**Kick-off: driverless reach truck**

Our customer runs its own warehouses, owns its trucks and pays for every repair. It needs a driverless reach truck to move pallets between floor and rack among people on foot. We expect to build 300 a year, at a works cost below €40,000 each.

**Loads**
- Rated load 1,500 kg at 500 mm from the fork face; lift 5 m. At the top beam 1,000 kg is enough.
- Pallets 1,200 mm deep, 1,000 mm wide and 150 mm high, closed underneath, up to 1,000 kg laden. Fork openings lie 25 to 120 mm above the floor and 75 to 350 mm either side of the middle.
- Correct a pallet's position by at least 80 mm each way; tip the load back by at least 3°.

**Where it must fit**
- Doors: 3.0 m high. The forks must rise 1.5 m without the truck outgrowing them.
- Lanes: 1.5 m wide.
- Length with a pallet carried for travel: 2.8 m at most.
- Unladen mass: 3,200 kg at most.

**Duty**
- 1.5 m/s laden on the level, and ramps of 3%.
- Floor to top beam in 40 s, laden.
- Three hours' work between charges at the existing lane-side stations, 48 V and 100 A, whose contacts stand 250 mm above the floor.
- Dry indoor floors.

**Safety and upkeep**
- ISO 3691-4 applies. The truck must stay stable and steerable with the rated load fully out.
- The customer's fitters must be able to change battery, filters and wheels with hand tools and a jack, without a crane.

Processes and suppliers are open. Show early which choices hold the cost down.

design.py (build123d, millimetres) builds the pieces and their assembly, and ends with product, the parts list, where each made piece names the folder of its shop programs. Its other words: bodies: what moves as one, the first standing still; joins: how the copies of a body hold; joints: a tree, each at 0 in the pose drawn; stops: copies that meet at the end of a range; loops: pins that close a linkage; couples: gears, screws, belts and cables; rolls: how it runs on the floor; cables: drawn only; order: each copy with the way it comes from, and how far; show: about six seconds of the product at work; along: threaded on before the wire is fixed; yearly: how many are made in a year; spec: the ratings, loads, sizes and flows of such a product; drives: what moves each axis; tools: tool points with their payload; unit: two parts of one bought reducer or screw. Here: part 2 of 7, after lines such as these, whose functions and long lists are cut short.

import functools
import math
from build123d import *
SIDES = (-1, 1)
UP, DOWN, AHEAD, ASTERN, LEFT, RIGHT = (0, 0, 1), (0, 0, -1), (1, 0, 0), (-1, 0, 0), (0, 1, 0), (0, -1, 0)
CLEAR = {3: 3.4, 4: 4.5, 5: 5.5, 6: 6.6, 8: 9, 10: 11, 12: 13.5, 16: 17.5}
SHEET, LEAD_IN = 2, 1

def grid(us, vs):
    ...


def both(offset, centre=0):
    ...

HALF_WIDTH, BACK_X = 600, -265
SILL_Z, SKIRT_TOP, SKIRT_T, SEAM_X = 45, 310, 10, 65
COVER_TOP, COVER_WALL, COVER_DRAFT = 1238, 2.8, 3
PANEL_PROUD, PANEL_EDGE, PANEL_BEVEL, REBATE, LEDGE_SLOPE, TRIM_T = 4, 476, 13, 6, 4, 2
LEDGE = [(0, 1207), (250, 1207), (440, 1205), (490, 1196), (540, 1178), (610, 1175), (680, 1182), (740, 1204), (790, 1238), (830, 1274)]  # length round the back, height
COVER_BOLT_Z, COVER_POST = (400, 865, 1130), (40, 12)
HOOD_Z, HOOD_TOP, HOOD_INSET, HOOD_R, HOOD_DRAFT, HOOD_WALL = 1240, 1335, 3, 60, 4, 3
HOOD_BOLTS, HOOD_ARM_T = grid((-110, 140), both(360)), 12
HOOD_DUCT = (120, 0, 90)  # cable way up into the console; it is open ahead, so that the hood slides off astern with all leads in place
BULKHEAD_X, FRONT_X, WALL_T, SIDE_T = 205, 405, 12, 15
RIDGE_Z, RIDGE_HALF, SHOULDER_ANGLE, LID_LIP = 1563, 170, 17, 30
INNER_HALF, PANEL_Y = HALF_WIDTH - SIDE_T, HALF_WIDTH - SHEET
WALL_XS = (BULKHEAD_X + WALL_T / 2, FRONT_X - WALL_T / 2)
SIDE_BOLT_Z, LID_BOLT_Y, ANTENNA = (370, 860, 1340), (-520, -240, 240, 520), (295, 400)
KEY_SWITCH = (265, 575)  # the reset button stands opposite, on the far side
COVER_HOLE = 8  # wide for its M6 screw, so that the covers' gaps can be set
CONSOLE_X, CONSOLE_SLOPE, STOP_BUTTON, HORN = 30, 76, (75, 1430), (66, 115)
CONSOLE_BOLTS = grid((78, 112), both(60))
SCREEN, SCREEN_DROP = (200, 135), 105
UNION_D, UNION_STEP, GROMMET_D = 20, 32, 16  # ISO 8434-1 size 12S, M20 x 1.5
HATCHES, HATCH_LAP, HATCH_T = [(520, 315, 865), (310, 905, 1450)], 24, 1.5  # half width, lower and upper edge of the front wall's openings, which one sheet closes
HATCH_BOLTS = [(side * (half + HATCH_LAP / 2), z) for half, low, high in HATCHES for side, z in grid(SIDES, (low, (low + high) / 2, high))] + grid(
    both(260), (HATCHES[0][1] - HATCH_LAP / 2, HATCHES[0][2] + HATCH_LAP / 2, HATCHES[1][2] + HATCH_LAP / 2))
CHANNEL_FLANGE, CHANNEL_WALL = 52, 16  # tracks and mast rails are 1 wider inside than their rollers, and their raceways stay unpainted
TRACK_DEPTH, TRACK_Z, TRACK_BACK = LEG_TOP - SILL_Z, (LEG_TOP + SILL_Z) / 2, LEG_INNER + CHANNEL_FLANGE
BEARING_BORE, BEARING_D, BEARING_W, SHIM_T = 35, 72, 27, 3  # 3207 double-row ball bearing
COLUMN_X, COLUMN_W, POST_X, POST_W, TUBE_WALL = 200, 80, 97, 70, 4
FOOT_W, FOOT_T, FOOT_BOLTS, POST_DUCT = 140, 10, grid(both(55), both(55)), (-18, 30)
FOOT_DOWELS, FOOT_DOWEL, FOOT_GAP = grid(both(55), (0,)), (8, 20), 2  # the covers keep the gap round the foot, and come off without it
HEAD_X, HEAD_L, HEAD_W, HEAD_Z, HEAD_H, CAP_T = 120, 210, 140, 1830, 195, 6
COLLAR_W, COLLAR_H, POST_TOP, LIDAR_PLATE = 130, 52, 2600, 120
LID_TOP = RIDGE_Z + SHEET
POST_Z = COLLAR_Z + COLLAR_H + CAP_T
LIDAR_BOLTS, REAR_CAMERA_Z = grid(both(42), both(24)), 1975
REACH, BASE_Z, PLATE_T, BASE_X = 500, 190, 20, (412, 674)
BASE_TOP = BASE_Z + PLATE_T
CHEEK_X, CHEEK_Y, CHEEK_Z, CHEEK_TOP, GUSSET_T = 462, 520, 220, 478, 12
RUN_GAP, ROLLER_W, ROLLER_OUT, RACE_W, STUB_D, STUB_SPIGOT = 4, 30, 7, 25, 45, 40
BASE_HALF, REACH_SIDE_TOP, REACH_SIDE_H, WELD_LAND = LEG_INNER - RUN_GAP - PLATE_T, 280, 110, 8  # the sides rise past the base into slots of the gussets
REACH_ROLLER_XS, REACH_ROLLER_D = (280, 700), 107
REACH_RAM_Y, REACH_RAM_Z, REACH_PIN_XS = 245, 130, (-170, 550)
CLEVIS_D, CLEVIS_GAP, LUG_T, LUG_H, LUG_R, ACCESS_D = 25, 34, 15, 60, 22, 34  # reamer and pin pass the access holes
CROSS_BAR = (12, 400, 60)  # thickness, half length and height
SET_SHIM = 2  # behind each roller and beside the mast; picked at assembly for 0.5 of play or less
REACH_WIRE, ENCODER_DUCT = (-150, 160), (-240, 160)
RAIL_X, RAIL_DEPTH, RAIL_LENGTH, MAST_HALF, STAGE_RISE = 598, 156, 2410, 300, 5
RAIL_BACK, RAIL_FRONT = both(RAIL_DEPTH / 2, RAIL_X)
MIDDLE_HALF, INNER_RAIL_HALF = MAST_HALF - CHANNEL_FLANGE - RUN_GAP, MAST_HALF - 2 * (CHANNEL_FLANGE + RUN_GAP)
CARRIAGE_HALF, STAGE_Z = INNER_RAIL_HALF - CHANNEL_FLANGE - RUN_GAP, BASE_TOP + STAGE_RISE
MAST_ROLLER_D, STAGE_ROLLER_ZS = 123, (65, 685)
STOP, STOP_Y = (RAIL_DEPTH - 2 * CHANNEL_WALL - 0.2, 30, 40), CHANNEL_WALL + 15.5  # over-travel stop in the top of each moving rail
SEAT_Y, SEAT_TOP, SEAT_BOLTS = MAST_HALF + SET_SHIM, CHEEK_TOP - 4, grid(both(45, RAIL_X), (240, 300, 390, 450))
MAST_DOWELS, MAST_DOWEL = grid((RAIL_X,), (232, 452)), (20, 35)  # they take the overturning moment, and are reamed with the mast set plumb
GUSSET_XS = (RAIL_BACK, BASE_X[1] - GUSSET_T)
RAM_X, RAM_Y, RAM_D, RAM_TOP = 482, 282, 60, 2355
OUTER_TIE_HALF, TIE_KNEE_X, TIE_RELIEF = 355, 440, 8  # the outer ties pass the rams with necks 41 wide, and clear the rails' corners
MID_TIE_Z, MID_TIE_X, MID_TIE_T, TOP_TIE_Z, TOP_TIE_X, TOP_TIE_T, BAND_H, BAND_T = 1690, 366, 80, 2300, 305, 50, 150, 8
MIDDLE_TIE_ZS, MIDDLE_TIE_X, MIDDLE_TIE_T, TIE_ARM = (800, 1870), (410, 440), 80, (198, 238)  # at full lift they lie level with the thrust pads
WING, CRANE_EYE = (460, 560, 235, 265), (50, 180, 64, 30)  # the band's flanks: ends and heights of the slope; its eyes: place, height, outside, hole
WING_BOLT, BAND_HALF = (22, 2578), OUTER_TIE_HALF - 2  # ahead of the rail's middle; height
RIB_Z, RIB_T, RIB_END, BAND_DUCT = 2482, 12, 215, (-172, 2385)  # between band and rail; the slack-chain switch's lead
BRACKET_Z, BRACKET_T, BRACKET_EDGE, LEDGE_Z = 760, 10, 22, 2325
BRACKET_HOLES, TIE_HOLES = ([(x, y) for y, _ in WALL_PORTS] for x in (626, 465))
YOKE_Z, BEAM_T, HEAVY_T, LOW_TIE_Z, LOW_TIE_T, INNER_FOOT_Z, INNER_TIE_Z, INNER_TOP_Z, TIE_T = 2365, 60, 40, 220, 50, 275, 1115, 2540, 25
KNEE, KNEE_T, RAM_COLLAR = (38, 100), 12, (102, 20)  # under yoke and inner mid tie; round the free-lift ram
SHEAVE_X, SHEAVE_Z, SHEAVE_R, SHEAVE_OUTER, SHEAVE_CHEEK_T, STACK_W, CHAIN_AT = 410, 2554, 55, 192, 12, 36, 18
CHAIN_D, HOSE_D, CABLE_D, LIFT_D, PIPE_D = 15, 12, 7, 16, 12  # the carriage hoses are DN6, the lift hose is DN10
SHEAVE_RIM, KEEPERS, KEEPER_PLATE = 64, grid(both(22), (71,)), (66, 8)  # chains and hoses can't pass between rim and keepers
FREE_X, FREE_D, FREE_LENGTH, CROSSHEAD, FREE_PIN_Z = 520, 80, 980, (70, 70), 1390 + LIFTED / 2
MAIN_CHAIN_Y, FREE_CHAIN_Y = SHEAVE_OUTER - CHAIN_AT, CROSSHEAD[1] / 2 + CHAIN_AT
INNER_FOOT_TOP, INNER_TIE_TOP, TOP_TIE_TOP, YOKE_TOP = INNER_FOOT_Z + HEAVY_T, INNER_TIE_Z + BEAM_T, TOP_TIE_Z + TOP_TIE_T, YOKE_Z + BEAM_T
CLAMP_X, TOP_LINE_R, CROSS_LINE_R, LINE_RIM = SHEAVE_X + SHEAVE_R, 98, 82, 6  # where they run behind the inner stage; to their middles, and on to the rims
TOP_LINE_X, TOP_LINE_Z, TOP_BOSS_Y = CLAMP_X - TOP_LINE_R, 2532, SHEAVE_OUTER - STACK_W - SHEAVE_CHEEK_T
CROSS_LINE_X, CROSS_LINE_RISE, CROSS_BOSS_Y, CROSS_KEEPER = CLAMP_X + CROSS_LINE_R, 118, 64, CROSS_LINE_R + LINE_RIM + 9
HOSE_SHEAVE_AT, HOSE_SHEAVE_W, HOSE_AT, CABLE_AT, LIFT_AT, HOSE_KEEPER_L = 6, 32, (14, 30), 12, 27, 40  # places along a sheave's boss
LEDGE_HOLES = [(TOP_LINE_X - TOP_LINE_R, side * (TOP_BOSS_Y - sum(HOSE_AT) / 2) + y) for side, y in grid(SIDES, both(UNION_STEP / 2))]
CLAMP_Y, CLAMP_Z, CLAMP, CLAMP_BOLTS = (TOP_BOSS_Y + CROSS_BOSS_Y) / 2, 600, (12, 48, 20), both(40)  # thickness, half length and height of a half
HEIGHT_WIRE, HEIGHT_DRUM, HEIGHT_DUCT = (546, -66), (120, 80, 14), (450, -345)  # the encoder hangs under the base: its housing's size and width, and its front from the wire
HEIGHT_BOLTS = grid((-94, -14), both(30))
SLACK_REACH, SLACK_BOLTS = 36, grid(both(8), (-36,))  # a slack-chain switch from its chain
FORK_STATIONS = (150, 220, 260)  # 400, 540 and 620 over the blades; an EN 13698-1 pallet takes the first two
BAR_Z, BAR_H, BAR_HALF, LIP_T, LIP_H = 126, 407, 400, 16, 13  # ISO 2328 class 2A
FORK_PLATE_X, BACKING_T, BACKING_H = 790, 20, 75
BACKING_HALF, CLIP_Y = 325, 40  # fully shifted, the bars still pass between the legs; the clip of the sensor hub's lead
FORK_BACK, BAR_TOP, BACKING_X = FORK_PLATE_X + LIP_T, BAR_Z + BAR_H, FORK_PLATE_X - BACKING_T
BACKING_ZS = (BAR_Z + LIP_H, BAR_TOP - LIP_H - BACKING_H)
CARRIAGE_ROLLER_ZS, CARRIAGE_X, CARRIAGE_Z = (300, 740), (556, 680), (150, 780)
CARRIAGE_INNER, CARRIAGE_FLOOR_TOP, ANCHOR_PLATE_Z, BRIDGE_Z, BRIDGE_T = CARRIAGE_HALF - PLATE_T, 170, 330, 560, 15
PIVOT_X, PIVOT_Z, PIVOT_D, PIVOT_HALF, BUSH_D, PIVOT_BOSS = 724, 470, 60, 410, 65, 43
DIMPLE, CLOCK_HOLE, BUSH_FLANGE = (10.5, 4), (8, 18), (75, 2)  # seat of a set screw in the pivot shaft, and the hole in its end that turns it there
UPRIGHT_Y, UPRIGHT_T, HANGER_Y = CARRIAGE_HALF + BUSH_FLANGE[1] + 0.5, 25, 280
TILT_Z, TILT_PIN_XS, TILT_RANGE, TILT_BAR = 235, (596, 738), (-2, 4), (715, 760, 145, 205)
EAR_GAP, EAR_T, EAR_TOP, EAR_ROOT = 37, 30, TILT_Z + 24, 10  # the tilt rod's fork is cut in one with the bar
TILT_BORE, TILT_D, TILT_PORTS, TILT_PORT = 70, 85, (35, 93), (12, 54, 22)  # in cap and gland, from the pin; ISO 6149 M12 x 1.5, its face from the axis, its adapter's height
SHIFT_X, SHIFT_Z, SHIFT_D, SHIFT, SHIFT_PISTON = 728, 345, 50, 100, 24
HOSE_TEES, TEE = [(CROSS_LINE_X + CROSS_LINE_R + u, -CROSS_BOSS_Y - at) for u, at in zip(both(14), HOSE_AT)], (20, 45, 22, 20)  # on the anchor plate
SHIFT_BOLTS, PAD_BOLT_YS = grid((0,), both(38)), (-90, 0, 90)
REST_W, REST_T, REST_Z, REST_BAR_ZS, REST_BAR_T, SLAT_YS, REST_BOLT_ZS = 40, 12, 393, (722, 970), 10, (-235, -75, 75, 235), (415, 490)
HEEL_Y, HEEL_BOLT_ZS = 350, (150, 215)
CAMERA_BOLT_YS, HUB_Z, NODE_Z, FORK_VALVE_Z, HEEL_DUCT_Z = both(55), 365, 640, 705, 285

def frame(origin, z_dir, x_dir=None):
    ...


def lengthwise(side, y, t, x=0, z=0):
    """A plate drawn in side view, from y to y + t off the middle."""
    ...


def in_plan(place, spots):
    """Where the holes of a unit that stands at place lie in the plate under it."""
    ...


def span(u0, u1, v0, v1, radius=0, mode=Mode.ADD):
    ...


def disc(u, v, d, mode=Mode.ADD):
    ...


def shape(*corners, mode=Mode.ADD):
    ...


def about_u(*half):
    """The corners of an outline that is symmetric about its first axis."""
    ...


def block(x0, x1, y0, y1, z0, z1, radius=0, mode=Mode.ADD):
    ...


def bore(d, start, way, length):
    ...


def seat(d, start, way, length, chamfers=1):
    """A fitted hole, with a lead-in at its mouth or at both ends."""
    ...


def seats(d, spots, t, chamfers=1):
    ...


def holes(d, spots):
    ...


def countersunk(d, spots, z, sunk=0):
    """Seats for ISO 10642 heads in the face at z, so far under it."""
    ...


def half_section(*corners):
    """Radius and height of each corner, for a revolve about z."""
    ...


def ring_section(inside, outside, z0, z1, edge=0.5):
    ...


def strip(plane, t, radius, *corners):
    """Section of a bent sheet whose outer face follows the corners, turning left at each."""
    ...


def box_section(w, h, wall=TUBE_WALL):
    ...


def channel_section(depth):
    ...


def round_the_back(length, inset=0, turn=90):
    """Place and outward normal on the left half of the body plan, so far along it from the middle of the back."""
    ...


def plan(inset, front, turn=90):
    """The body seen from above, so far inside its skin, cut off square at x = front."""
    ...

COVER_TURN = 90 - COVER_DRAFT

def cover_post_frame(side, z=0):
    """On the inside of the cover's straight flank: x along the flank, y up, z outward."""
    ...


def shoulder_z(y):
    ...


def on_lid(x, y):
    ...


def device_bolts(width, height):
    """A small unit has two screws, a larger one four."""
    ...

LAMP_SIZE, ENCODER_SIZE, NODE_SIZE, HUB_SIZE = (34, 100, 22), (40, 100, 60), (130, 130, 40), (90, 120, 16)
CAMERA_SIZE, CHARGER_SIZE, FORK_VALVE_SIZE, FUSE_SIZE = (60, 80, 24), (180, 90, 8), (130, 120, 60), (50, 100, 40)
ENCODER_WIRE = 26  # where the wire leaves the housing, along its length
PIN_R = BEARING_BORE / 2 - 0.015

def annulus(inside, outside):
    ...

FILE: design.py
# ======================================================================================================================
# Covers

def above_ledge(wall, slope):
    """All that lies over the ledge round the top of the rear cover; under its line the ledge falls outward by slope."""
    stations = [(-s, z) for s, z in reversed(LEDGE[1:])] + LEDGE
    line = Edge.make_spline([Vector(s, z) for s, z in stations], parameters=[s for s, _ in stations])
    sections = []
    for k in range(-28, 29):
        s = LEDGE[-1][0] * k / 28
        z = line.geom_adaptor().Value(s).Y()
        corners = []
        for inset, height in ((-14, z - 14 * slope), (6, z + 6 * slope), (6, 1350), (-14, 1350)):
            p = round_the_back(abs(s), wall + REBATE + inset, COVER_TURN)[0]
            corners.append((p.X, math.copysign(p.Y, s), height))
        sections.append(Wire.make_polygon(corners))
    return Solid.make_loft(sections)


@functools.cache
def cover_body(wall, past):
    """The rear cover as a solid, so far under its skin; past lengthens it at the three open sides."""
    z0, height, front = SKIRT_TOP + 2 - past, COVER_TOP - SKIRT_TOP - 2 + 2 * past, SEAM_X + past
    edge, normal = round_the_back(PANEL_EDGE, wall - PANEL_PROUD, COVER_TURN)
    bevel = normal.rotate(Axis.Z, -90 - PANEL_BEVEL)
    start, end = edge - bevel * 60, edge + bevel * 50
    with BuildPart() as part:
        with BuildSketch(Plane.XY.offset(z0)):
            add(plan(wall - PANEL_PROUD, front, COVER_TURN))
            shape(*about_u((BACK_X - 20, start.Y), (start.X, start.Y), (end.X, end.Y)), mode=Mode.INTERSECT)
            add(plan(wall, front, COVER_TURN))
        extrude(amount=height)
        add(above_ledge(wall, LEDGE_SLOPE), mode=Mode.SUBTRACT)
        extrude(Pos(0, 0, z0) * plan(wall + REBATE, front, COVER_TURN), height)
    return part.part


def make_rear_cover():
    with BuildPart() as part:
        add(cover_body(0, 0))
        add(cover_body(COVER_WALL, 30), mode=Mode.SUBTRACT)
        with Locations(*[cover_post_frame(side, z) for side, z in grid(SIDES, COVER_BOLT_Z)]):
            Hole(COVER_HOLE / 2, 10)
    return part.part


def make_trim_strip():
    with BuildPart() as part:
        extrude(Pos(0, 0, 1150) * plan(REBATE - TRIM_T, SEAM_X, COVER_TURN), COVER_TOP - 1150)
        extrude(Pos(0, 0, 1150) * plan(REBATE, SEAM_X, COVER_TURN), COVER_TOP - 1150, mode=Mode.SUBTRACT)
        add(Pos(0, 0, 3) * above_ledge(0, 0), mode=Mode.INTERSECT)
        block(0, SEAM_X, *both(HALF_WIDTH), 1150, COVER_TOP, mode=Mode.SUBTRACT)
    return part.part


@functools.cache
def hood_body(wall, past):
    lean, front = math.tan(math.radians(HOOD_DRAFT)), BULKHEAD_X - 2 + past
    inset = HOOD_INSET + wall / math.cos(math.radians(HOOD_DRAFT))
    with BuildPart() as part:
        extrude(Pos(0, 0, HOOD_Z - past) * plan(inset - past * lean, front + 200), HOOD_TOP - wall - HOOD_Z + past, taper=HOOD_DRAFT)
        fillet([e for e in part.edges().group_by(Axis.Z)[-1] if e.center().X < front + 100], HOOD_R - wall)
        split(bisect_by=Plane.YZ.offset(front), keep=Keep.BOTTOM)
    return part.part


def make_hood():
    with BuildPart() as part:
        add(hood_body(0, 0))
        add(hood_body(HOOD_WALL, 20), mode=Mode.SUBTRACT)
        for x, y, d in [(x, y, COVER_HOLE) for x, y in HOOD_BOLTS] + [HOOD_DUCT]:
            bore(d, (x, y, HOOD_TOP), DOWN, HOOD_WALL)
        block(HOOD_DUCT[0], BULKHEAD_X, *both(HOOD_DUCT[2] / 2), HOOD_TOP - HOOD_WALL, HOOD_TOP, mode=Mode.SUBTRACT)
    return part.part


def make_front_panel():
    with BuildPart() as part:
        with BuildSketch():
            for half, low, high in HATCHES:
                span(*both(half + HATCH_LAP), low - HATCH_LAP, high + HATCH_LAP, 8)
        extrude(amount=HATCH_T)
        holes(COVER_HOLE, HATCH_BOLTS)
    return part.part


def make_side_panel():
    top = shoulder_z(PANEL_Y) - LID_LIP - 2
    with BuildPart() as part:
        with BuildSketch() as outline:
            shape((SEAM_X + 2, SKIRT_TOP + 2), (FRONT_X, SKIRT_TOP + 2), (FRONT_X, top), (BULKHEAD_X, top), (BULKHEAD_X - 20, top - 40), (SEAM_X + 2, HOOD_TOP - 10))
            fillet(outline.vertices(), 3)
        extrude(amount=SHEET)
        holes(COVER_HOLE, grid(WALL_XS, SIDE_BOLT_Z))
        holes(16.2, [KEY_SWITCH])
    return part.part


def clear_the_foot():
    block(*both(FOOT_W / 2 + FOOT_GAP, COLUMN_X), *both(FOOT_W / 2 + FOOT_GAP), RIDGE_Z, LID_TOP, 12 + FOOT_GAP, Mode.SUBTRACT)


def make_tower_lid():
    rise = SHEET / math.cos(math.radians(SHOULDER_ANGLE))
    ridge = RIDGE_HALF + SHEET * math.tan(math.radians(SHOULDER_ANGLE / 2))
    half = [(HALF_WIDTH, shoulder_z(PANEL_Y) - LID_LIP), (HALF_WIDTH, shoulder_z(HALF_WIDTH) + rise), (ridge, LID_TOP)]
    with BuildPart() as part:
        extrude(strip(Plane.YZ.offset(BULKHEAD_X), SHEET, SHEET, *half, *[(-y, z) for y, z in reversed(half)]), FRONT_X - BULKHEAD_X, dir=AHEAD)
        with Locations(*[on_lid(x, y) for x, y in grid(WALL_XS, LID_BOLT_Y)]):
            Hole(COVER_HOLE / 2, 5)
        with Locations(*[on_lid(ANTENNA[0], y) for y in both(ANTENNA[1])]):
            Hole(8.5, 5)
        clear_the_foot()
    return part.part


def screen_frame():
    """On the console's sloping face: y runs up it, z out of it."""
    a = math.radians(CONSOLE_SLOPE)
    return frame((CONSOLE_X - SCREEN_DROP * math.cos(a), 0, LID_TOP - SCREEN_DROP * math.sin(a)), (-math.sin(a), 0, math.cos(a)), RIGHT)


SCREEN_BOLTS = grid(both(SCREEN[0] / 2 - 7), both(SCREEN[1] / 2 - 7))


def make_console():
    foot, front, bend = HOOD_TOP + 2, BULKHEAD_X - 1, 2 * SHEET
    toe, face = CONSOLE_X - (LID_TOP - foot) / math.tan(math.radians(CONSOLE_SLOPE)), RIDGE_HALF - bend - 1
    with BuildPart() as part:
        extrude(strip(Plane.XZ, SHEET, SHEET, (front, LID_TOP), (CONSOLE_X, LID_TOP), (toe, foot)), face, both=True)
        extrude(strip(Plane.YZ.offset(CONSOLE_X + 6), SHEET, SHEET, (RIDGE_HALF, foot), (RIDGE_HALF, LID_TOP), (-RIDGE_HALF, LID_TOP), (-RIDGE_HALF, foot)), front - CONSOLE_X - 6, dir=AHEAD)
        for y in (RIDGE_HALF - SHEET, -RIDGE_HALF):
            with BuildSketch(Plane.XZ.offset(-y)):
                shape((toe + 2, foot), (CONSOLE_X + 6, foot), (CONSOLE_X + 6, LID_TOP - 10), (CONSOLE_X, LID_TOP - 10))
            extrude(amount=-SHEET)
        with Locations(screen_frame()):
            Box(SCREEN[0] - 30, SCREEN[1] - 30, 10, mode=Mode.SUBTRACT)
            with Locations(*SCREEN_BOLTS):
                Hole(CLEAR[4] / 2, 5)
        bore(22.5, (STOP_BUTTON[0], -RIDGE_HALF, STOP_BUTTON[1]), LEFT, 2 * RIDGE_HALF)  # IEC 60947-5-1 mounting hole
        clear_the_foot()
        for x, y, d in [(x, y, COVER_HOLE) for x, y in CONSOLE_BOLTS] + [(*HORN, 16.2)]:
            bore(d, (x, y, LID_TOP), DOWN, SHEET)
    return part.part


# ======================================================================================================================
# Sensor post: one weldment

def make_post_foot():
    with BuildPart() as part:
        with BuildSketch():
            RectangleRounded(FOOT_W, FOOT_W, 12)
        extrude(amount=FOOT_T)
        holes(CLEAR[10], FOOT_BOLTS)
        for u, v in FOOT_DOWELS:
            seat(FOOT_DOWEL[0], (u, v, 0), UP, FOOT_T)
        holes(POST_DUCT[1], [(POST_DUCT[0], 0)])
    return part.part


def make_column():
    with BuildPart() as part:
        extrude(box_section(COLUMN_W, COLUMN_W), HEAD_Z - CAP_T - RIDGE_Z - FOOT_T)
    return part.part


def make_head_floor():
    with BuildPart() as part:
        with BuildSketch():
            span(HEAD_X - HEAD_L / 2, COLUMN_X + COLUMN_W / 2, *both(HEAD_W / 2), 2 * TUBE_WALL)
        extrude(amount=CAP_T)
        holes(POST_DUCT[1], [(COLUMN_X + POST_DUCT[0], 0)])
    return part.part


def make_head():
    with BuildPart() as part:
        extrude(box_section(HEAD_L, HEAD_W), HEAD_H)
        bore(16, (-HEAD_L / 2, 0, REAR_CAMERA_Z - HEAD_Z), AHEAD, TUBE_WALL)
        for _, v in device_bolts(*CAMERA_SIZE[:2]):
            bore(4, (-HEAD_L / 2, 0, REAR_CAMERA_Z - HEAD_Z + v), AHEAD, TUBE_WALL)
    return part.part


def make_head_roof():
    """Juts out astern as a visor over the camera."""
    with BuildPart() as part:
        with BuildSketch():
            span(HEAD_X - HEAD_L / 2, HEAD_X + HEAD_L / 2, *both(HEAD_W / 2), 2 * TUBE_WALL)
            span(HEAD_X - HEAD_L / 2 - 50, HEAD_X, *both(40), 10)
        extrude(amount=CAP_T)
        holes(POST_W - 20, [(POST_X, 0)])
    return part.part


def make_collar():
    with BuildPart() as part:
        extrude(box_section(COLLAR_W, COLLAR_W), COLLAR_H)
    return part.part


def make_collar_cap():
    with BuildPart() as part:
        with BuildSketch():
            RectangleRounded(COLLAR_W, COLLAR_W, 2 * TUBE_WALL)
        extrude(amount=CAP_T)
        holes(POST_W - 20, [(0, 0)])
    return part.part


def make_lidar_post():
    with BuildPart() as part:
        extrude(box_section(POST_W, POST_W), POST_TOP - POST_Z)
    return part.part


def make_lidar_plate():
    with BuildPart() as part:
        with BuildSketch():
            RectangleRounded(LIDAR_PLATE, LIDAR_PLATE, 12)
        extrude(amount=CAP_T)
        holes(POST_DUCT[1], [(0, 0)])
        holes(4, LIDAR_BOLTS)
    return part.part


# ======================================================================================================================
# Reach carriage

def make_reach_base():
    with BuildPart() as part:
        with BuildSketch():
            span(*BASE_X, *both(BASE_HALF))
            span(CARRIAGE_X[0] + 12, BASE_X[1], *both(CARRIAGE_HALF + 4), mode=Mode.SUBTRACT)
            for side in SIDES:
                span(CARRIAGE_X[0] - 8, BASE_X[1], side * (CARRIAGE_INNER - 4), side * (CARRIAGE_HALF + 4), mode=Mode.SUBTRACT)
        extrude(amount=PLATE_T)
        holes(CLEAR[12], grid((RAM_X,), both(RAM_Y)))
        holes(6, [(BASE_X[0] + 20, REACH_WIRE[0] + ENCODER_WIRE)])
        holes(CLEAR[6], in_plan(Pos(*HEIGHT_WIRE), HEIGHT_BOLTS))
        holes(GROMMET_D, [HEIGHT_WIRE, HEIGHT_DUCT])
    return part.part


def make_cross_bar():
    """Stiffens the base where it is cut away for the fork carriage."""
    with BuildPart() as part:
        block(0, CROSS_BAR[0], *both(CROSS_BAR[1]), 0, CROSS_BAR[2])
    return part.part


def make_reach_side():
    """It runs on through both gussets and falls to the front roller, so that the mast's moment enters along the slots, clear of any corner."""
    (rear, front), (low, high), step = REACH_ROLLER_XS, both(REACH_SIDE_H / 2, TRACK_Z), BASE_TOP + WELD_LAND
    with BuildPart() as part:
        with BuildSketch() as outline:
            shape((rear - 50, low), (front + 50, low), (front + 50, high), (BASE_X[1] + 2 * WELD_LAND, REACH_SIDE_TOP), (RAIL_BACK - 2 * WELD_LAND, REACH_SIDE_TOP), (CHEEK_X + 12, step),
                  (BASE_X[0], step), (BASE_X[0], high), (rear - 50, high))
            fillet([v for v in outline.vertices() if not BASE_X[0] - 1 < v.X < front], 25)
            fillet([v for v in outline.vertices() if BASE_X[0] - 1 < v.X < front], 14)
        extrude(amount=PLATE_T)
        holes(STUB_SPIGOT, grid(REACH_ROLLER_XS, (TRACK_Z,)))
        holes(ACCESS_D, [(REACH_PIN_XS[1], REACH_RAM_Z)])
        holes(MAST_DOWEL[0] + 2, [(x, z) for x, z in SEAT_BOLTS + MAST_DOWELS if z < REACH_SIDE_TOP])  # driver and reamer pass here
    return part.part


def make_mast_seat(t=PLATE_T, dowel_hole=MAST_DOWEL[0]):
    with BuildPart() as part:
        with BuildSketch():
            span(RAIL_BACK, BASE_X[1], BASE_TOP, SEAT_TOP)
        extrude(amount=t)
        holes(CLEAR[12], SEAT_BOLTS)
        holes(dowel_hole, MAST_DOWELS)
    return part.part


def make_mast_shim():
    return make_mast_seat(SET_SHIM, MAST_DOWEL[0] + 1)


CHEEK_BOLT_ZS = (260, 420)


def make_gusset():
    with BuildPart() as part:
        with BuildSketch() as outline:
            span(SEAT_Y + PLATE_T, CHEEK_Y - SHEET, CHEEK_Z, CHEEK_TOP - SHEET)
            span(SEAT_Y + PLATE_T, BASE_HALF, BASE_TOP, CHEEK_Z)
            chamfer(outline.vertices().group_by(Axis.Y)[-1].sort_by(Axis.X)[-1], 8)
            span(BASE_HALF, BASE_HALF + PLATE_T + 0.5, BASE_TOP, REACH_SIDE_TOP, mode=Mode.SUBTRACT)
        extrude(amount=GUSSET_T)
        for z in CHEEK_BOLT_ZS:
            bore(6, (CHEEK_Y - SHEET, z, GUSSET_T / 2), ASTERN, 14)
    return part.part


def make_left_cheek():
    inner, foot, bend = MAST_HALF + 16, CHEEK_Z, 2 * SHEET
    with BuildPart() as part:
        extrude(strip(Plane.YZ.offset(CHEEK_X + bend + 1), SHEET, SHEET, (CHEEK_Y, foot), (CHEEK_Y, CHEEK_TOP), (inner, CHEEK_TOP)), BASE_X[1] - CHEEK_X - bend - 1, dir=AHEAD)
        extrude(strip(Plane.XY.offset(foot), SHEET, SHEET, (BASE_X[1], CHEEK_Y), (CHEEK_X, CHEEK_Y), (CHEEK_X, inner)), CHEEK_TOP - foot - bend - 1, dir=UP)
        for x, z in grid(GUSSET_XS, CHEEK_BOLT_ZS):
            bore(COVER_HOLE, (x + GUSSET_T / 2, CHEEK_Y, z), RIGHT, SHEET)
    return part.part


def make_right_cheek():
    with BuildPart() as part:
        add(mirror(make_left_cheek(), Plane.XZ, mode=Mode.PRIVATE))
    return part.part


def make_roller_stub():
    """Its spigot has room in the hole for the jig to set it; it is welded all round on both faces of its plate."""
    spigot, journal, shoulder, end = STUB_SPIGOT / 2 - 0.75, STUB_D / 2 + 0.015, ROLLER_OUT - SET_SHIM, ROLLER_OUT + RACE_W - 1
    with BuildPart() as part:
        revolve(half_section((0, -14), (spigot - 1, -14), (spigot, -13), (spigot, 0), (27, 0), (27, shoulder), (journal, shoulder), (journal, end - 1), (journal - 1, end), (0, end)), Axis.Z)
    return part.part


CLEVIS_GRIP, TILT_GRIP = CLEVIS_GAP + 2 * LUG_T, EAR_GAP + 2 * EAR_T
CLEVIS_SHOULDER, TILT_SHOULDER, WASHER_T = CLEVIS_GRIP + 0.4, TILT_GRIP + 0.8, 3  # ISO 7089 M16
CLIP_AT, CLIP_GROOVE, CLEVIS_END, CLEVIS_HEAD = WASHER_T + 0.2, (12, 1.4), 8.6, (32, 4)  # DIN 6799; groove and end are measured from the shoulder


def make_clevis_pin(shoulder=CLEVIS_SHOULDER):
    r, neck, floor, head, top = CLEVIS_D / 2 - 0.03, 8, CLIP_GROOVE[0] / 2, CLEVIS_HEAD[0] / 2, -CLEVIS_HEAD[1]
    near, far, end = shoulder + CLIP_AT, shoulder + CLIP_AT + CLIP_GROOVE[1], shoulder + CLEVIS_END
    with BuildPart() as part:
        revolve(half_section((0, top), (head - 0.5, top), (head, top + 0.5), (head, 0), (r, 0), (r, shoulder - 1), (r - 1, shoulder), (neck, shoulder),
                             (neck, near), (floor, near), (floor, far), (neck, far), (neck, end - 0.5), (neck - 0.5, end), (0, end)), Axis.Z)
    return part.part


def make_tilt_pin():
    return make_clevis_pin(TILT_SHOULDER)


# ======================================================================================================================
# Mast

def make_outer_rail():
    with BuildPart() as part:
        extrude(channel_section(RAIL_DEPTH), RAIL_LENGTH)
        for x, z in SEAT_BOLTS:
            bore(12, (x - RAIL_X, 0, z - BASE_TOP), LEFT, CHANNEL_WALL)
        for _, z in MAST_DOWELS:
            seat(MAST_DOWEL[0], (0, 0, z - BASE_TOP), LEFT, CHANNEL_WALL)
        for x in both(WING_BOLT[0]):  # one for each side of the mast
            bore(12, (x, 0, WING_BOLT[1] - BASE_TOP), LEFT, CHANNEL_WALL)
    return part.part


def make_stage_rail():
    with BuildPart() as part:
        extrude(channel_section(RAIL_DEPTH), RAIL_LENGTH)
        for z in STAGE_ROLLER_ZS:
            bore(STUB_SPIGOT, (0, 0, z), LEFT, CHANNEL_WALL)
        with Locations(*[frame((side * RAIL_DEPTH / 2, STOP_Y, RAIL_LENGTH - STOP[2] / 2), (side, 0, 0)) for side in SIDES]):
            CounterSinkHole(CLEAR[12] / 2, 1.12 * 12, CHANNEL_WALL, 90)
    return part.part


def make_stage_stop():
    """Keeps the rollers of the next stage, or of the carriage, from running out if the forks hang on a beam."""
    with BuildPart() as part:
        block(*both(STOP[0] / 2), *both(STOP[1] / 2), *both(STOP[2] / 2))
        for side in SIDES:
            bore(12, (side * STOP[0] / 2, 0, 0), (-side, 0, 0), 28)
    return part.part


def make_mast_knee():
    with BuildPart() as part:
        with BuildSketch():
            shape((0, 0), (-KNEE[0], 0), (-KNEE[0], -12), (-12, -KNEE[1]), (0, -KNEE[1]))
        extrude(amount=KNEE_T)
    return part.part


def outer_tie_outline(back, front):
    """A bow round the rams and the moving stages, with an arm along each rail."""
    gap, inside = MIDDLE_HALF + RUN_GAP, MIDDLE_TIE_X[0] - RUN_GAP
    with BuildSketch() as outline:
        shape((back, 0), (back, OUTER_TIE_HALF - TIE_KNEE_X + back), (TIE_KNEE_X, OUTER_TIE_HALF), (front, OUTER_TIE_HALF), (front, MAST_HALF),
              (RAIL_BACK, MAST_HALF), (RAIL_BACK, gap), (inside + 14, gap), (inside, gap - 14), (inside, 0))
        disc(RAM_X, RAM_Y, RAM_D + 4, Mode.SUBTRACT)
        span(RAM_X - 25, RAIL_BACK, gap, RAM_Y, mode=Mode.SUBTRACT)
        disc(RAIL_BACK, MAST_HALF, TIE_RELIEF, Mode.SUBTRACT)
        mirror(about=Plane.XZ)
    return outline.sketch


def make_outer_mid_tie():
    with BuildPart() as part:
        extrude(outer_tie_outline(MID_TIE_X, RAIL_X - 10), MID_TIE_T, dir=UP)
    return part.part


TOP_SLACK_SWITCH = frame((SHEAVE_X - SHEAVE_R, -MAIN_CHAIN_Y - SLACK_REACH, TOP_TIE_TOP), UP, LEFT)
BAND_FRONT, BAND_BACK, BAND_KNEE, BAND_R = RAIL_FRONT - 10, TOP_TIE_X + 2, TIE_KNEE_X + 1, 12


def make_outer_top_tie():
    with BuildPart() as part:
        extrude(outer_tie_outline(TOP_TIE_X, BAND_FRONT), TOP_TIE_T, dir=UP)
        holes(CLEAR[16], grid((SHEAVE_X - SHEAVE_R,), both(MAIN_CHAIN_Y)))
        for x, y in in_plan(TOP_SLACK_SWITCH, SLACK_BOLTS):
            bore(5, (x, y, TOP_TIE_T), DOWN, 14)
    return part.part

def make_mast_band():
    """Stiffens the top tie, guards the sheaves with its raised flanks, and has two eyes for a crane."""
    corner, lowest = BAND_HALF - (BAND_KNEE - BAND_BACK), TOP_LINE_Z - TOP_LINE_R - TOP_TIE_TOP
    half = [(BAND_FRONT, BAND_HALF), (BAND_KNEE, BAND_HALF), (BAND_BACK, corner)]
    with BuildPart() as part:
        extrude(strip(Plane.XY, BAND_T, BAND_R, *about_u(*half)), BAND_H, dir=UP)
        for side in SIDES:
            with BuildSketch(Plane(lengthwise(side, BAND_HALF - BAND_T, BAND_T))):
                shape((WING[0], BAND_H), (BAND_FRONT, BAND_H), (BAND_FRONT, WING[3]), (WING[1], WING[3]), (WING[0], WING[2]))
            extrude(amount=BAND_T)
            with BuildSketch(Plane((BAND_BACK, side * corner, 0), x_dir=(-side, -1, 0), z_dir=(-1, side, 0))):
                u = -side * CRANE_EYE[0]
                span(*both(CRANE_EYE[2] / 2, u), BAND_H - 10, CRANE_EYE[1])
                disc(u, CRANE_EYE[1], CRANE_EYE[2])
                disc(u, CRANE_EYE[1], CRANE_EYE[3], Mode.SUBTRACT)
            extrude(amount=-BAND_T)
            with BuildSketch(Plane.YZ.offset(BAND_BACK)):  # the hose sheaves reach out through it
                span(side * TOP_BOSS_Y, side * (TOP_BOSS_Y - 2 * HOSE_SHEAVE_AT - HOSE_SHEAVE_W), lowest, 2 * BAND_H, 8)
            extrude(amount=BAND_T, mode=Mode.SUBTRACT)
        bore(GROMMET_D, (BAND_BACK, BAND_DUCT[0], BAND_DUCT[1] - TOP_TIE_TOP), AHEAD, BAND_T)
        bore(CLEAR[12], (RAIL_X + WING_BOLT[0], -BAND_HALF, WING_BOLT[1] - TOP_TIE_TOP), LEFT, 2 * BAND_HALF)
    return part.part


def make_band_rib():
    """Holds the band's upper edge to the rail, so that band and top tie act as one deep tie; the yoke rises inside it."""
    flank, knee, inside = BAND_HALF - BAND_T, BAND_KNEE + BAND_T * math.tan(math.radians(45 / 2)), RAM_Y + RAM_D / 2 + RUN_GAP
    bevel = inside - RIB_END
    with BuildPart() as part:
        with BuildSketch() as outline:
            shape((BAND_FRONT, flank), (knee, flank), (knee - flank + RIB_END + 6, RIB_END + 6), (knee - flank + RIB_END + 6, RIB_END), (knee + 4 - bevel, RIB_END), (knee + 4, inside),
                  (RAIL_BACK, inside), (RAIL_BACK, MAST_HALF), (BAND_FRONT, MAST_HALF))
            fillet(outline.vertices().group_by(Axis.Y)[-1].sort_by(Axis.X)[0], BAND_R + 2)
        extrude(amount=RIB_T)
    return part.part


def make_hose_bracket():
    with BuildPart() as part:
        with BuildSketch():
            x, y = BRACKET_HOLES[-1]
            shape((BAND_FRONT, -MAST_HALF), (RAIL_X - 40, -MAST_HALF), (RAIL_X - 40, -MAST_HALF - 20), *[(u, y - BRACKET_EDGE) for u in both(BRACKET_EDGE, x)], (BAND_FRONT, -MAST_HALF - 20))
        extrude(amount=BRACKET_T)
        holes(UNION_D, BRACKET_HOLES)
    return part.part


def make_pipe_bracket():
    with BuildPart() as part:
        with BuildSketch() as outline:
            x, y = TIE_HOLES[-1]
            span(*both(BRACKET_EDGE, x), y - BRACKET_EDGE, -OUTER_TIE_HALF)
            fillet(outline.vertices().group_by(Axis.Y)[0], 10)
        extrude(amount=BRACKET_T)
        holes(UNION_D, TIE_HOLES)
    return part.part


def make_hose_ledge():
    with BuildPart() as part:
        with BuildSketch() as outline:
            x, y = LEDGE_HOLES[-1]
            span(x - BRACKET_EDGE, TOP_TIE_X, *both(y + BRACKET_EDGE))
            fillet(outline.vertices().group_by(Axis.X)[0], BRACKET_EDGE)
        extrude(amount=BRACKET_T)
        holes(UNION_D, LEDGE_HOLES)
    return part.part


def make_middle_low_tie():
    """It lies under the inner stage's foot, and narrows past the chain anchors."""
    back, neck, front, bow = CLAMP_X - 15, CLAMP_X + 17, RAIL_BACK - 12, MAIN_CHAIN_Y - 20
    with BuildPart() as part:
        with BuildSketch():
            shape((back, 0), (back, bow - 20), (neck, bow), (neck, TIE_ARM[1]), (RAIL_BACK, TIE_ARM[1]), (RAIL_BACK, TIE_ARM[0]), (front, TIE_ARM[0] - 12), (front, 0))
            mirror(about=Plane.XZ)
        extrude(amount=LOW_TIE_T, dir=UP)
    return part.part


def make_middle_tie():
    """A deep bow in the lane between the outer ties and the inner stage."""
    (back, front), (inner, outer) = MIDDLE_TIE_X, TIE_ARM
    with BuildPart() as part:
        with BuildSketch():
            shape((back, 0), (back, outer - 10), (back + 10, outer), (RAIL_BACK, outer), (RAIL_BACK, inner), (front + 14, inner), (front, inner - 14), (front, 0))
            mirror(about=Plane.XZ)
        extrude(amount=MIDDLE_TIE_T, dir=UP)
    return part.part


def make_yoke():
    """Top tie of the middle stage: the rams push its ends, and it carries the sheaves."""
    gap = INNER_RAIL_HALF + RUN_GAP
    with BuildPart() as part:
        with BuildSketch():
            shape((376, 0), (MIDDLE_TIE_X[1], 0), (MIDDLE_TIE_X[1], gap - 8), (MIDDLE_TIE_X[1] + 14, gap + 6), (RAIL_BACK, gap + 6), (RAIL_BACK, MIDDLE_HALF), (RAIL_BACK - 8, MIDDLE_HALF + 8), (RAIL_BACK - 8, RAM_Y + 28), (450, RAM_Y + 28), (376, 236))
            mirror(about=Plane.XZ)
        extrude(amount=BEAM_T)
        holes(CLEAR[12], grid((RAM_X,), both(RAM_Y)))
    return part.part


def make_sheave_cheek(inner=False):
    """The inner one also carries the hose sheave's boss, and holds the rear keeper's screw."""
    (u, v), foot, boss_at = KEEPERS[1], YOKE_TOP - SHEAVE_Z, (TOP_LINE_X - SHEAVE_X, TOP_LINE_Z - SHEAVE_Z)
    with BuildPart() as part:
        with BuildSketch() as outline:
            shape((30, foot), (30, 0), (u + 11, v - 20), (u + 11, v + 11), (-u - 11, v + 11), (-u - 11, v - 20), (-30, 0), (-30, foot))
            fillet(outline.vertices().group_by(Axis.Y)[-1], 11)
            if inner:
                disc(*boss_at, BOSS_COLLAR[0] + 6)
        extrude(amount=SHEAVE_CHEEK_T)
        seats(BEARING_BORE, [(0, 0)], SHEAVE_CHEEK_T)
        holes(CLEAR[8], KEEPERS[inner:])
        if inner:
            holes(8, [KEEPERS[0], boss_at])
    return part.part


def make_inner_sheave_cheek():
    return make_sheave_cheek(inner=True)


def inner_tie_outline(notch):
    """A bar behind both rails that bows round the free-lift ram."""
    with BuildSketch() as outline:
        span(RAIL_BACK - KNEE[0], RAIL_BACK, *both(INNER_RAIL_HALF - 2))
        span(FREE_X - 75, RAIL_BACK, *both(FREE_CHAIN_Y + 15))
        disc(FREE_X, 0, notch, Mode.SUBTRACT)
    return outline.sketch


def make_inner_foot():
    with BuildPart() as part:
        with BuildSketch():
            span(FREE_X - 75, RAIL_BACK, *both(INNER_RAIL_HALF - 6))
            disc(FREE_X, 0, 96)
            for y in both(MAIN_CHAIN_Y):
                disc(SHEAVE_X + SHEAVE_R, y, 40)
        extrude(amount=HEAVY_T)
        holes(CLEAR[12], [(FREE_X, 0)])
        holes(CLEAR[16], grid((SHEAVE_X + SHEAVE_R,), both(MAIN_CHAIN_Y)))
    return part.part


def make_inner_mid_tie():
    with BuildPart() as part:
        extrude(inner_tie_outline(FREE_D + 4), BEAM_T)
        holes(CLEAR[16], grid((FREE_X - SHEAVE_R,), both(FREE_CHAIN_Y)))
    return part.part


def make_ram_collar():
    with BuildPart() as part:
        extrude(annulus(FREE_D + 0.5, RAM_COLLAR[0]), RAM_COLLAR[1])
    return part.part


def make_inner_top_tie():
    with BuildPart() as part:
        extrude(inner_tie_outline(FREE_D + 8), TIE_T)
    return part.part


def make_clamp_lug():
    with BuildPart() as part:
        with BuildSketch():
            span(CLAMP_X + CLAMP[0], RAIL_BACK, CLAMP_Y - CLAMP[1], INNER_RAIL_HALF - 2)
        extrude(amount=CLAMP[2])
        for y in CLAMP_BOLTS:
            bore(6, (CLAMP_X + CLAMP[0], CLAMP_Y + y, CLAMP[2] / 2), AHEAD, 14)
    return part.part


HOSE_LINES, CABLE_LINES = [(at, HOSE_D) for at in HOSE_AT], [(CABLE_AT, CABLE_D), (LIFT_AT, LIFT_D)]


def make_hose_clamp():
    """Two of these pinch the hoses where they turn round on the inner stage."""
    with BuildPart() as part:
        with BuildSketch():
            span(0, CLAMP[0], *both(CLAMP[1]))
            for side, lines in zip(SIDES, (CABLE_LINES, HOSE_LINES)):
                for at, d in lines:
                    disc(0, side * (TOP_BOSS_Y - at - CLAMP_Y), d - 0.4, Mode.SUBTRACT)
        extrude(amount=CLAMP[2])
        for y in CLAMP_BOLTS:
            bore(CLEAR[6], (0, y, CLAMP[2] / 2), AHEAD, CLAMP[0])
    return part.part


SHEAVE_W, SHEAVE_FLANGE = 30, 4


def make_chain_sheave():
    flange, tread, fit = SHEAVE_RIM, SHEAVE_R - CHAIN_D / 2, BEARING_D / 2 - 0.01
    with BuildPart() as part:
        revolve(half_section((fit + 0.5, 0), (flange, 0), (flange, SHEAVE_FLANGE), (tread, SHEAVE_FLANGE), (tread, SHEAVE_W - SHEAVE_FLANGE), (flange, SHEAVE_W - SHEAVE_FLANGE),
                             (flange, SHEAVE_W), (fit - 4, SHEAVE_W), (fit - 4, BEARING_W), (fit, BEARING_W), (fit, 0.5)), Axis.Z)
    return part.part


GROOVE_PLAY, WASHER_SEAT = 0.5, (47, 6)
BOSS_COLLAR, BOSS_L = (40, HOSE_SHEAVE_AT - 0.5), HOSE_SHEAVE_AT + HOSE_SHEAVE_W - WASHER_SEAT[1] + 0.5


def make_hose_sheave(lines=HOSE_LINES, radius=TOP_LINE_R):
    with BuildPart() as part:
        revolve(ring_section(BEARING_BORE + 0.2, 2 * (radius + LINE_RIM), 0, HOSE_SHEAVE_W), Axis.Z)
        bore(WASHER_SEAT[0], (0, 0, HOSE_SHEAVE_W), DOWN, WASHER_SEAT[1])
        for at, d in lines:
            extrude(Pos(0, 0, at - HOSE_SHEAVE_AT) * annulus(2 * radius - d, 4 * radius), (d + GROOVE_PLAY) / 2, both=True, mode=Mode.SUBTRACT)
    return part.part


def make_cable_sheave():
    return make_hose_sheave(CABLE_LINES)


def make_crosshead_sheave():
    """The right one takes both hoses, the left one the cable."""
    return make_hose_sheave(HOSE_LINES, CROSS_LINE_R)


def make_sheave_boss():
    r, collar = CLEAR[8] / 2, BOSS_COLLAR[0] / 2
    with BuildPart() as part:
        revolve(half_section((r, 0), (collar, 0), (collar, BOSS_COLLAR[1]), (PIN_R, BOSS_COLLAR[1]), (PIN_R, BOSS_L - 1), (PIN_R - 1, BOSS_L), (r, BOSS_L)), Axis.Z)
    return part.part


SHEAVE_PIN_L, CROSS_PIN_L = STACK_W + 2 * SHEAVE_CHEEK_T, CROSSHEAD[1] + 2 * (BEARING_W + 2 * SHIM_T)


def make_sheave_pin():
    with BuildPart() as part:
        revolve(half_section((0, -5), (21.5, -5), (22, -4.5), (22, 0), (PIN_R, 0), (PIN_R, SHEAVE_PIN_L - 1), (PIN_R - 1, SHEAVE_PIN_L), (0, SHEAVE_PIN_L)), Axis.Z)
        bore(8, (0, 0, SHEAVE_PIN_L), DOWN, 18)
    return part.part


def make_crosshead_pin():
    with BuildPart() as part:
        revolve(ring_section(0, 2 * PIN_R, *both(CROSS_PIN_L / 2), edge=1), Axis.Z)
        for side in SIDES:
            bore(8, (0, 0, side * CROSS_PIN_L / 2), (0, 0, -side), 18)
    return part.part


END_WASHER_T = 8


def make_end_washer():
    with BuildPart() as part:
        with BuildSketch():
            Circle(23)
        extrude(amount=END_WASHER_T)
        countersunk(8, [(0, 0)], END_WASHER_T)
    return part.part


CROSSHEAD_DROP, ROD_SPIGOT = 62, (25, 26)


def make_crosshead():
    with BuildPart() as part:
        block(*both(CROSSHEAD[0] / 2), *both(CROSSHEAD[1] / 2), -CROSSHEAD_DROP, KEEPER_PLATE[0])
        seat(BEARING_BORE, (0, CROSSHEAD[1] / 2, 0), RIGHT, CROSSHEAD[1])
        seat(ROD_SPIGOT[0], (0, 0, -CROSSHEAD_DROP), UP, CROSSHEAD_DROP)
        for z in (0, ROD_SPIGOT[1] / 2 - CROSSHEAD_DROP):
            bore(8, (CROSSHEAD[0] / 2, 0, z), ASTERN, CROSSHEAD[0] / 2)
    return part.part


CROSS_CHEEK_HALF = 25


def make_chain_keeper():
    with BuildPart() as part:
        with BuildSketch():
            span(7 - CROSSHEAD[0] / 2, CROSS_LINE_X - FREE_X + CROSS_CHEEK_HALF + 6, *both(CROSS_PIN_L / 2), 4)
        extrude(amount=KEEPER_PLATE[1])
    return part.part


def make_crosshead_cheek():
    """Stands on the chain keeper, and carries a hose sheave's boss and keeper."""
    foot = sum(KEEPER_PLATE) - CROSS_LINE_RISE
    with BuildPart() as part:
        with BuildSketch() as outline:
            half = [(CROSS_CHEEK_HALF, foot), (CROSS_CHEEK_HALF, CROSS_CHEEK_HALF), (14, CROSS_KEEPER + 14)]
            shape(*half, *[(-u, v) for u, v in reversed(half)])
            fillet(outline.vertices().group_by(Axis.Y)[-1], 10)
        extrude(amount=SHEAVE_CHEEK_T)
        holes(8, [(0, 0), (0, CROSS_KEEPER)])
    return part.part


# ======================================================================================================================
# Fork carriage, tilt frame and side shifter

PLATE_FIXTURE = grid((RAIL_X + 30,), both(70, PIVOT_Z))  # holes that hold it while it is bored


def make_roller_plate():
    with BuildPart() as part:
        with BuildSketch():
            span(*CARRIAGE_X, *CARRIAGE_Z, 10)
            shape((CARRIAGE_X[1], PIVOT_Z - 75), (PIVOT_X + 18, PIVOT_Z - 38), (PIVOT_X + 18, PIVOT_Z + 38), (CARRIAGE_X[1], PIVOT_Z + 75))
            disc(PIVOT_X, PIVOT_Z, 2 * PIVOT_BOSS)
        extrude(amount=PLATE_T)
        holes(STUB_SPIGOT, grid((RAIL_X,), CARRIAGE_ROLLER_ZS))
        seats(BUSH_D, [(PIVOT_X, PIVOT_Z)], PLATE_T, chamfers=2)
        holes(ACCESS_D, [(TILT_PIN_XS[0], TILT_Z)])
        holes(8.5, PLATE_FIXTURE)
    return part.part


def make_carriage_floor():
    with BuildPart() as part:
        with BuildSketch():
            span(FREE_X + 54, CARRIAGE_X[1] - 10, *both(CARRIAGE_INNER))
        extrude(amount=PLATE_T)
    return part.part


CARRIAGE_SLACK_SWITCH = frame((FREE_X + SHEAVE_R + SLACK_REACH, FREE_CHAIN_Y, ANCHOR_PLATE_Z + TIE_T), UP, ASTERN)


def make_anchor_plate():
    with BuildPart() as part:
        with BuildSketch():
            span(CARRIAGE_X[0], CARRIAGE_X[1] - 10, *both(CARRIAGE_INNER))
            span(HEIGHT_WIRE[0] - 14, CARRIAGE_X[0], HEIGHT_WIRE[1] - 20, 0)
            disc(FREE_X, 0, RAM_COLLAR[0] + 10, Mode.SUBTRACT)
            span(TILT_PIN_XS[0] + TILT_PORTS[0] - 12, CARRIAGE_X[1] + 20, *both(13), 12.5, Mode.SUBTRACT)  # hoses to the tilt cylinder
        extrude(amount=TIE_T)
        holes(CLEAR[16], grid((FREE_X + SHEAVE_R,), both(FREE_CHAIN_Y)))
        holes(12, HOSE_TEES)
        holes(6, [HEIGHT_WIRE])
        holes(5, in_plan(CARRIAGE_SLACK_SWITCH, SLACK_BOLTS))
    return part.part


def make_tilt_strap():
    with BuildPart() as part:
        with BuildSketch():
            span(*both(LUG_R), CARRIAGE_FLOOR_TOP - TILT_Z, ANCHOR_PLATE_Z - TILT_Z)
        extrude(amount=LUG_T)
        seats(CLEVIS_D, [(0, 0)], LUG_T)
    return part.part


def make_carriage_bridge():
    with BuildPart() as part:
        with BuildSketch():
            span(*both(CARRIAGE_INNER), BRIDGE_Z, CARRIAGE_Z[1] - 10)
        extrude(amount=BRIDGE_T)
        holes(5, [(u, NODE_Z + v) for u, v in device_bolts(*NODE_SIZE[:2])] + [(u, FORK_VALVE_Z + v) for u, v in device_bolts(*FORK_VALVE_SIZE[:2])])
    return part.part


def make_tilt_upright():
    with BuildPart() as part:
        with BuildSketch():
            shape((PIVOT_X - PIVOT_BOSS, PIVOT_Z), (700, TILT_BAR[2] - WELD_LAND), (PIVOT_X + PIVOT_BOSS, TILT_BAR[2] - WELD_LAND), (PIVOT_X + PIVOT_BOSS, PIVOT_Z))
            disc(PIVOT_X, PIVOT_Z, 2 * PIVOT_BOSS)
        extrude(amount=UPRIGHT_T)
        seats(PIVOT_D, [(PIVOT_X, PIVOT_Z)], UPRIGHT_T)
        seats(SHIFT_D, [(SHIFT_X, SHIFT_Z)], UPRIGHT_T)
        holes(ACCESS_D, [(TILT_PIN_XS[1], TILT_Z)])
        holes(8, [(SHIFT_X + u, SHIFT_Z + v) for u, v in SHIFT_BOLTS])
        bore(10, (PIVOT_X, PIVOT_Z + PIVOT_BOSS, UPRIGHT_T / 2), RIGHT, PIVOT_BOSS)
    return part.part


def make_tilt_bar():
    """Drawn in front view. The cylinder's 41 kN bend the roots of its ears by 60 MPa, and no weld lies there."""
    back, front, low, high = TILT_BAR
    with BuildPart() as part:
        with BuildSketch() as outline:
            span(*both(UPRIGHT_Y), low, high)
            for side in SIDES:
                span(side * EAR_GAP / 2, side * TILT_GRIP / 2, high, EAR_TOP)
            fillet([v for v in outline.vertices() if round(v.Y) == high and abs(v.X) < TILT_GRIP], EAR_ROOT)
        extrude(amount=front - back)
        for side in SIDES:
            seat(CLEVIS_D, (side * TILT_GRIP / 2, TILT_Z, TILT_PIN_XS[1] - back), (-side, 0, 0), EAR_T)
        for y in PAD_BOLT_YS:
            bore(6, (y, (low + high) / 2, front - back), DOWN, 14)
    return part.part


PAD_T, PAD_WEAR = BACKING_X - TILT_BAR[1], 2


def make_slide_pad():
    """The lower fork bar slides on it, greased."""
    with BuildPart() as part:
        with BuildSketch():
            RectangleRounded(240, 50, 5)
        extrude(amount=PAD_T)
        countersunk(6, grid(PAD_BOLT_YS, (0,)), PAD_T, PAD_WEAR)
    return part.part


PIVOT_R, DRILL_POINT = PIVOT_D / 2 - 0.05, math.tan(math.radians(90 - 118 / 2))  # as ground; e7 over its chrome, to run in the pressed bushes
DIMPLE_YS = both(UPRIGHT_Y + UPRIGHT_T / 2)


def drill_hole(d, start, way, depth):
    """A blind hole that ends in the drill's point."""
    revolve(frame(start, way) * half_section((0, -1), (d / 2, -1), (d / 2, depth), (0, depth + d / 2 * DRILL_POINT)), Axis(start, way), mode=Mode.SUBTRACT)


def make_pivot_shaft():
    with BuildPart() as part:
        revolve(ring_section(0, 2 * PIVOT_R, *both(PIVOT_HALF), edge=2), Axis.Z)
        for z in DIMPLE_YS:
            drill_hole(DIMPLE[0], (0, -PIVOT_R, z), LEFT, DIMPLE[1])
        bore(12, (0, 0, -PIVOT_HALF), UP, 24)  # for a handle
        drill_hole(CLOCK_HOLE[0], (0, -CLOCK_HOLE[1], -PIVOT_HALF), UP, 12)
    return part.part


def make_fork_plate():
    with BuildPart() as part:
        with BuildSketch():
            span(*both(BAR_HALF), BAR_Z, BAR_TOP)
            for side in SIDES:
                span(side * 70, side * 185, 235, 425, 20, Mode.SUBTRACT)
        extrude(amount=LIP_T)
        holes(6, grid(both(HEEL_Y), HEEL_BOLT_ZS))
        holes(14, grid(both(HEEL_Y), (HEEL_DUCT_Z,)))
        holes(5, [(u, HUB_Z + v) for u, v in device_bolts(*HUB_SIZE[:2])])
        for side, z in grid(SIDES, REST_BOLT_ZS):
            bore(8, (side * BAR_HALF, z, LIP_T / 2), (-side, 0, 0), 22)
        for y in CAMERA_BOLT_YS:
            bore(5, (y, BAR_Z, LIP_T / 2), LEFT, 12)
    return part.part


def make_backing_bar(upper=True):
    """Behind the fork plate it leaves the 16 x 13 hook lip of ISO 2328 free."""
    with BuildPart() as part:
        block(0, BACKING_T, *both(BACKING_HALF), 0, BACKING_H)
        if upper:
            for side, y in grid(SIDES, FORK_STATIONS):
                bore(10, (BACKING_T / 2, side * y, BACKING_H), DOWN, 20)
            bore(6, (BACKING_T / 2, CLIP_Y, BACKING_H), DOWN, 16)
    return part.part


def make_lower_backing_bar():
    return make_backing_bar(upper=False)


KEEPER_HOOK = (18, 20, 28, 1)  # thickness and height of its nose, depth under the tilt bar, play


def make_keeper_hook():
    """Reaches under and behind the tilt bar, and holds the fork plate on its pad when the tips are pushed up."""
    (nose, rise, depth, play), (back, front, under, _) = KEEPER_HOOK, TILT_BAR
    throat, heel = under - 2 * play, back - play - nose
    with BuildPart() as part:
        with BuildSketch() as outline:
            shape((heel, throat - depth), (front - 8, throat - depth), (BACKING_X - 2, BAR_Z + 1), (FORK_PLATE_X, BAR_Z + 1), (FORK_PLATE_X, BACKING_ZS[0]), (BACKING_X, BACKING_ZS[0]),
                  (BACKING_X, under + 3), (front + 4, under + 3), (front + 4, throat), (back - play, throat), (back - play, under + rise - 4), (back - play - 4, under + rise), (heel, under + rise))
            fillet(outline.vertices().group_by(Axis.X)[0], 8)
        extrude(amount=UPRIGHT_T)
    return part.part


def make_hanger():
    low, high = BACKING_ZS[0] + BACKING_H, BACKING_ZS[1]
    with BuildPart() as part:
        with BuildSketch():
            shape((PIVOT_X - PIVOT_BOSS, PIVOT_Z), (700, 315), (BACKING_X - 5, low), (FORK_PLATE_X, low), (FORK_PLATE_X, high), (BACKING_X, high), (BACKING_X, PIVOT_Z + PIVOT_BOSS), (PIVOT_X, PIVOT_Z + PIVOT_BOSS))
            disc(PIVOT_X, PIVOT_Z, 2 * PIVOT_BOSS)
            span(BACKING_X, FORK_PLATE_X, *both(15, HEEL_DUCT_Z), mode=Mode.SUBTRACT)  # sensor leads
        extrude(amount=UPRIGHT_T)
        seats(BUSH_D, [(PIVOT_X, PIVOT_Z)], UPRIGHT_T)
        holes(16, [(SHIFT_X, SHIFT_Z)])
    return part.part


def make_backrest_post():
    with BuildPart() as part:
        with BuildSketch():
            span(0, REST_W, REST_Z, REST_BAR_ZS[1] + REST_BAR_T, 8)
        extrude(amount=REST_T)
        holes(CLEAR[8], grid((REST_W - LIP_T / 2,), REST_BOLT_ZS))
    return part.part
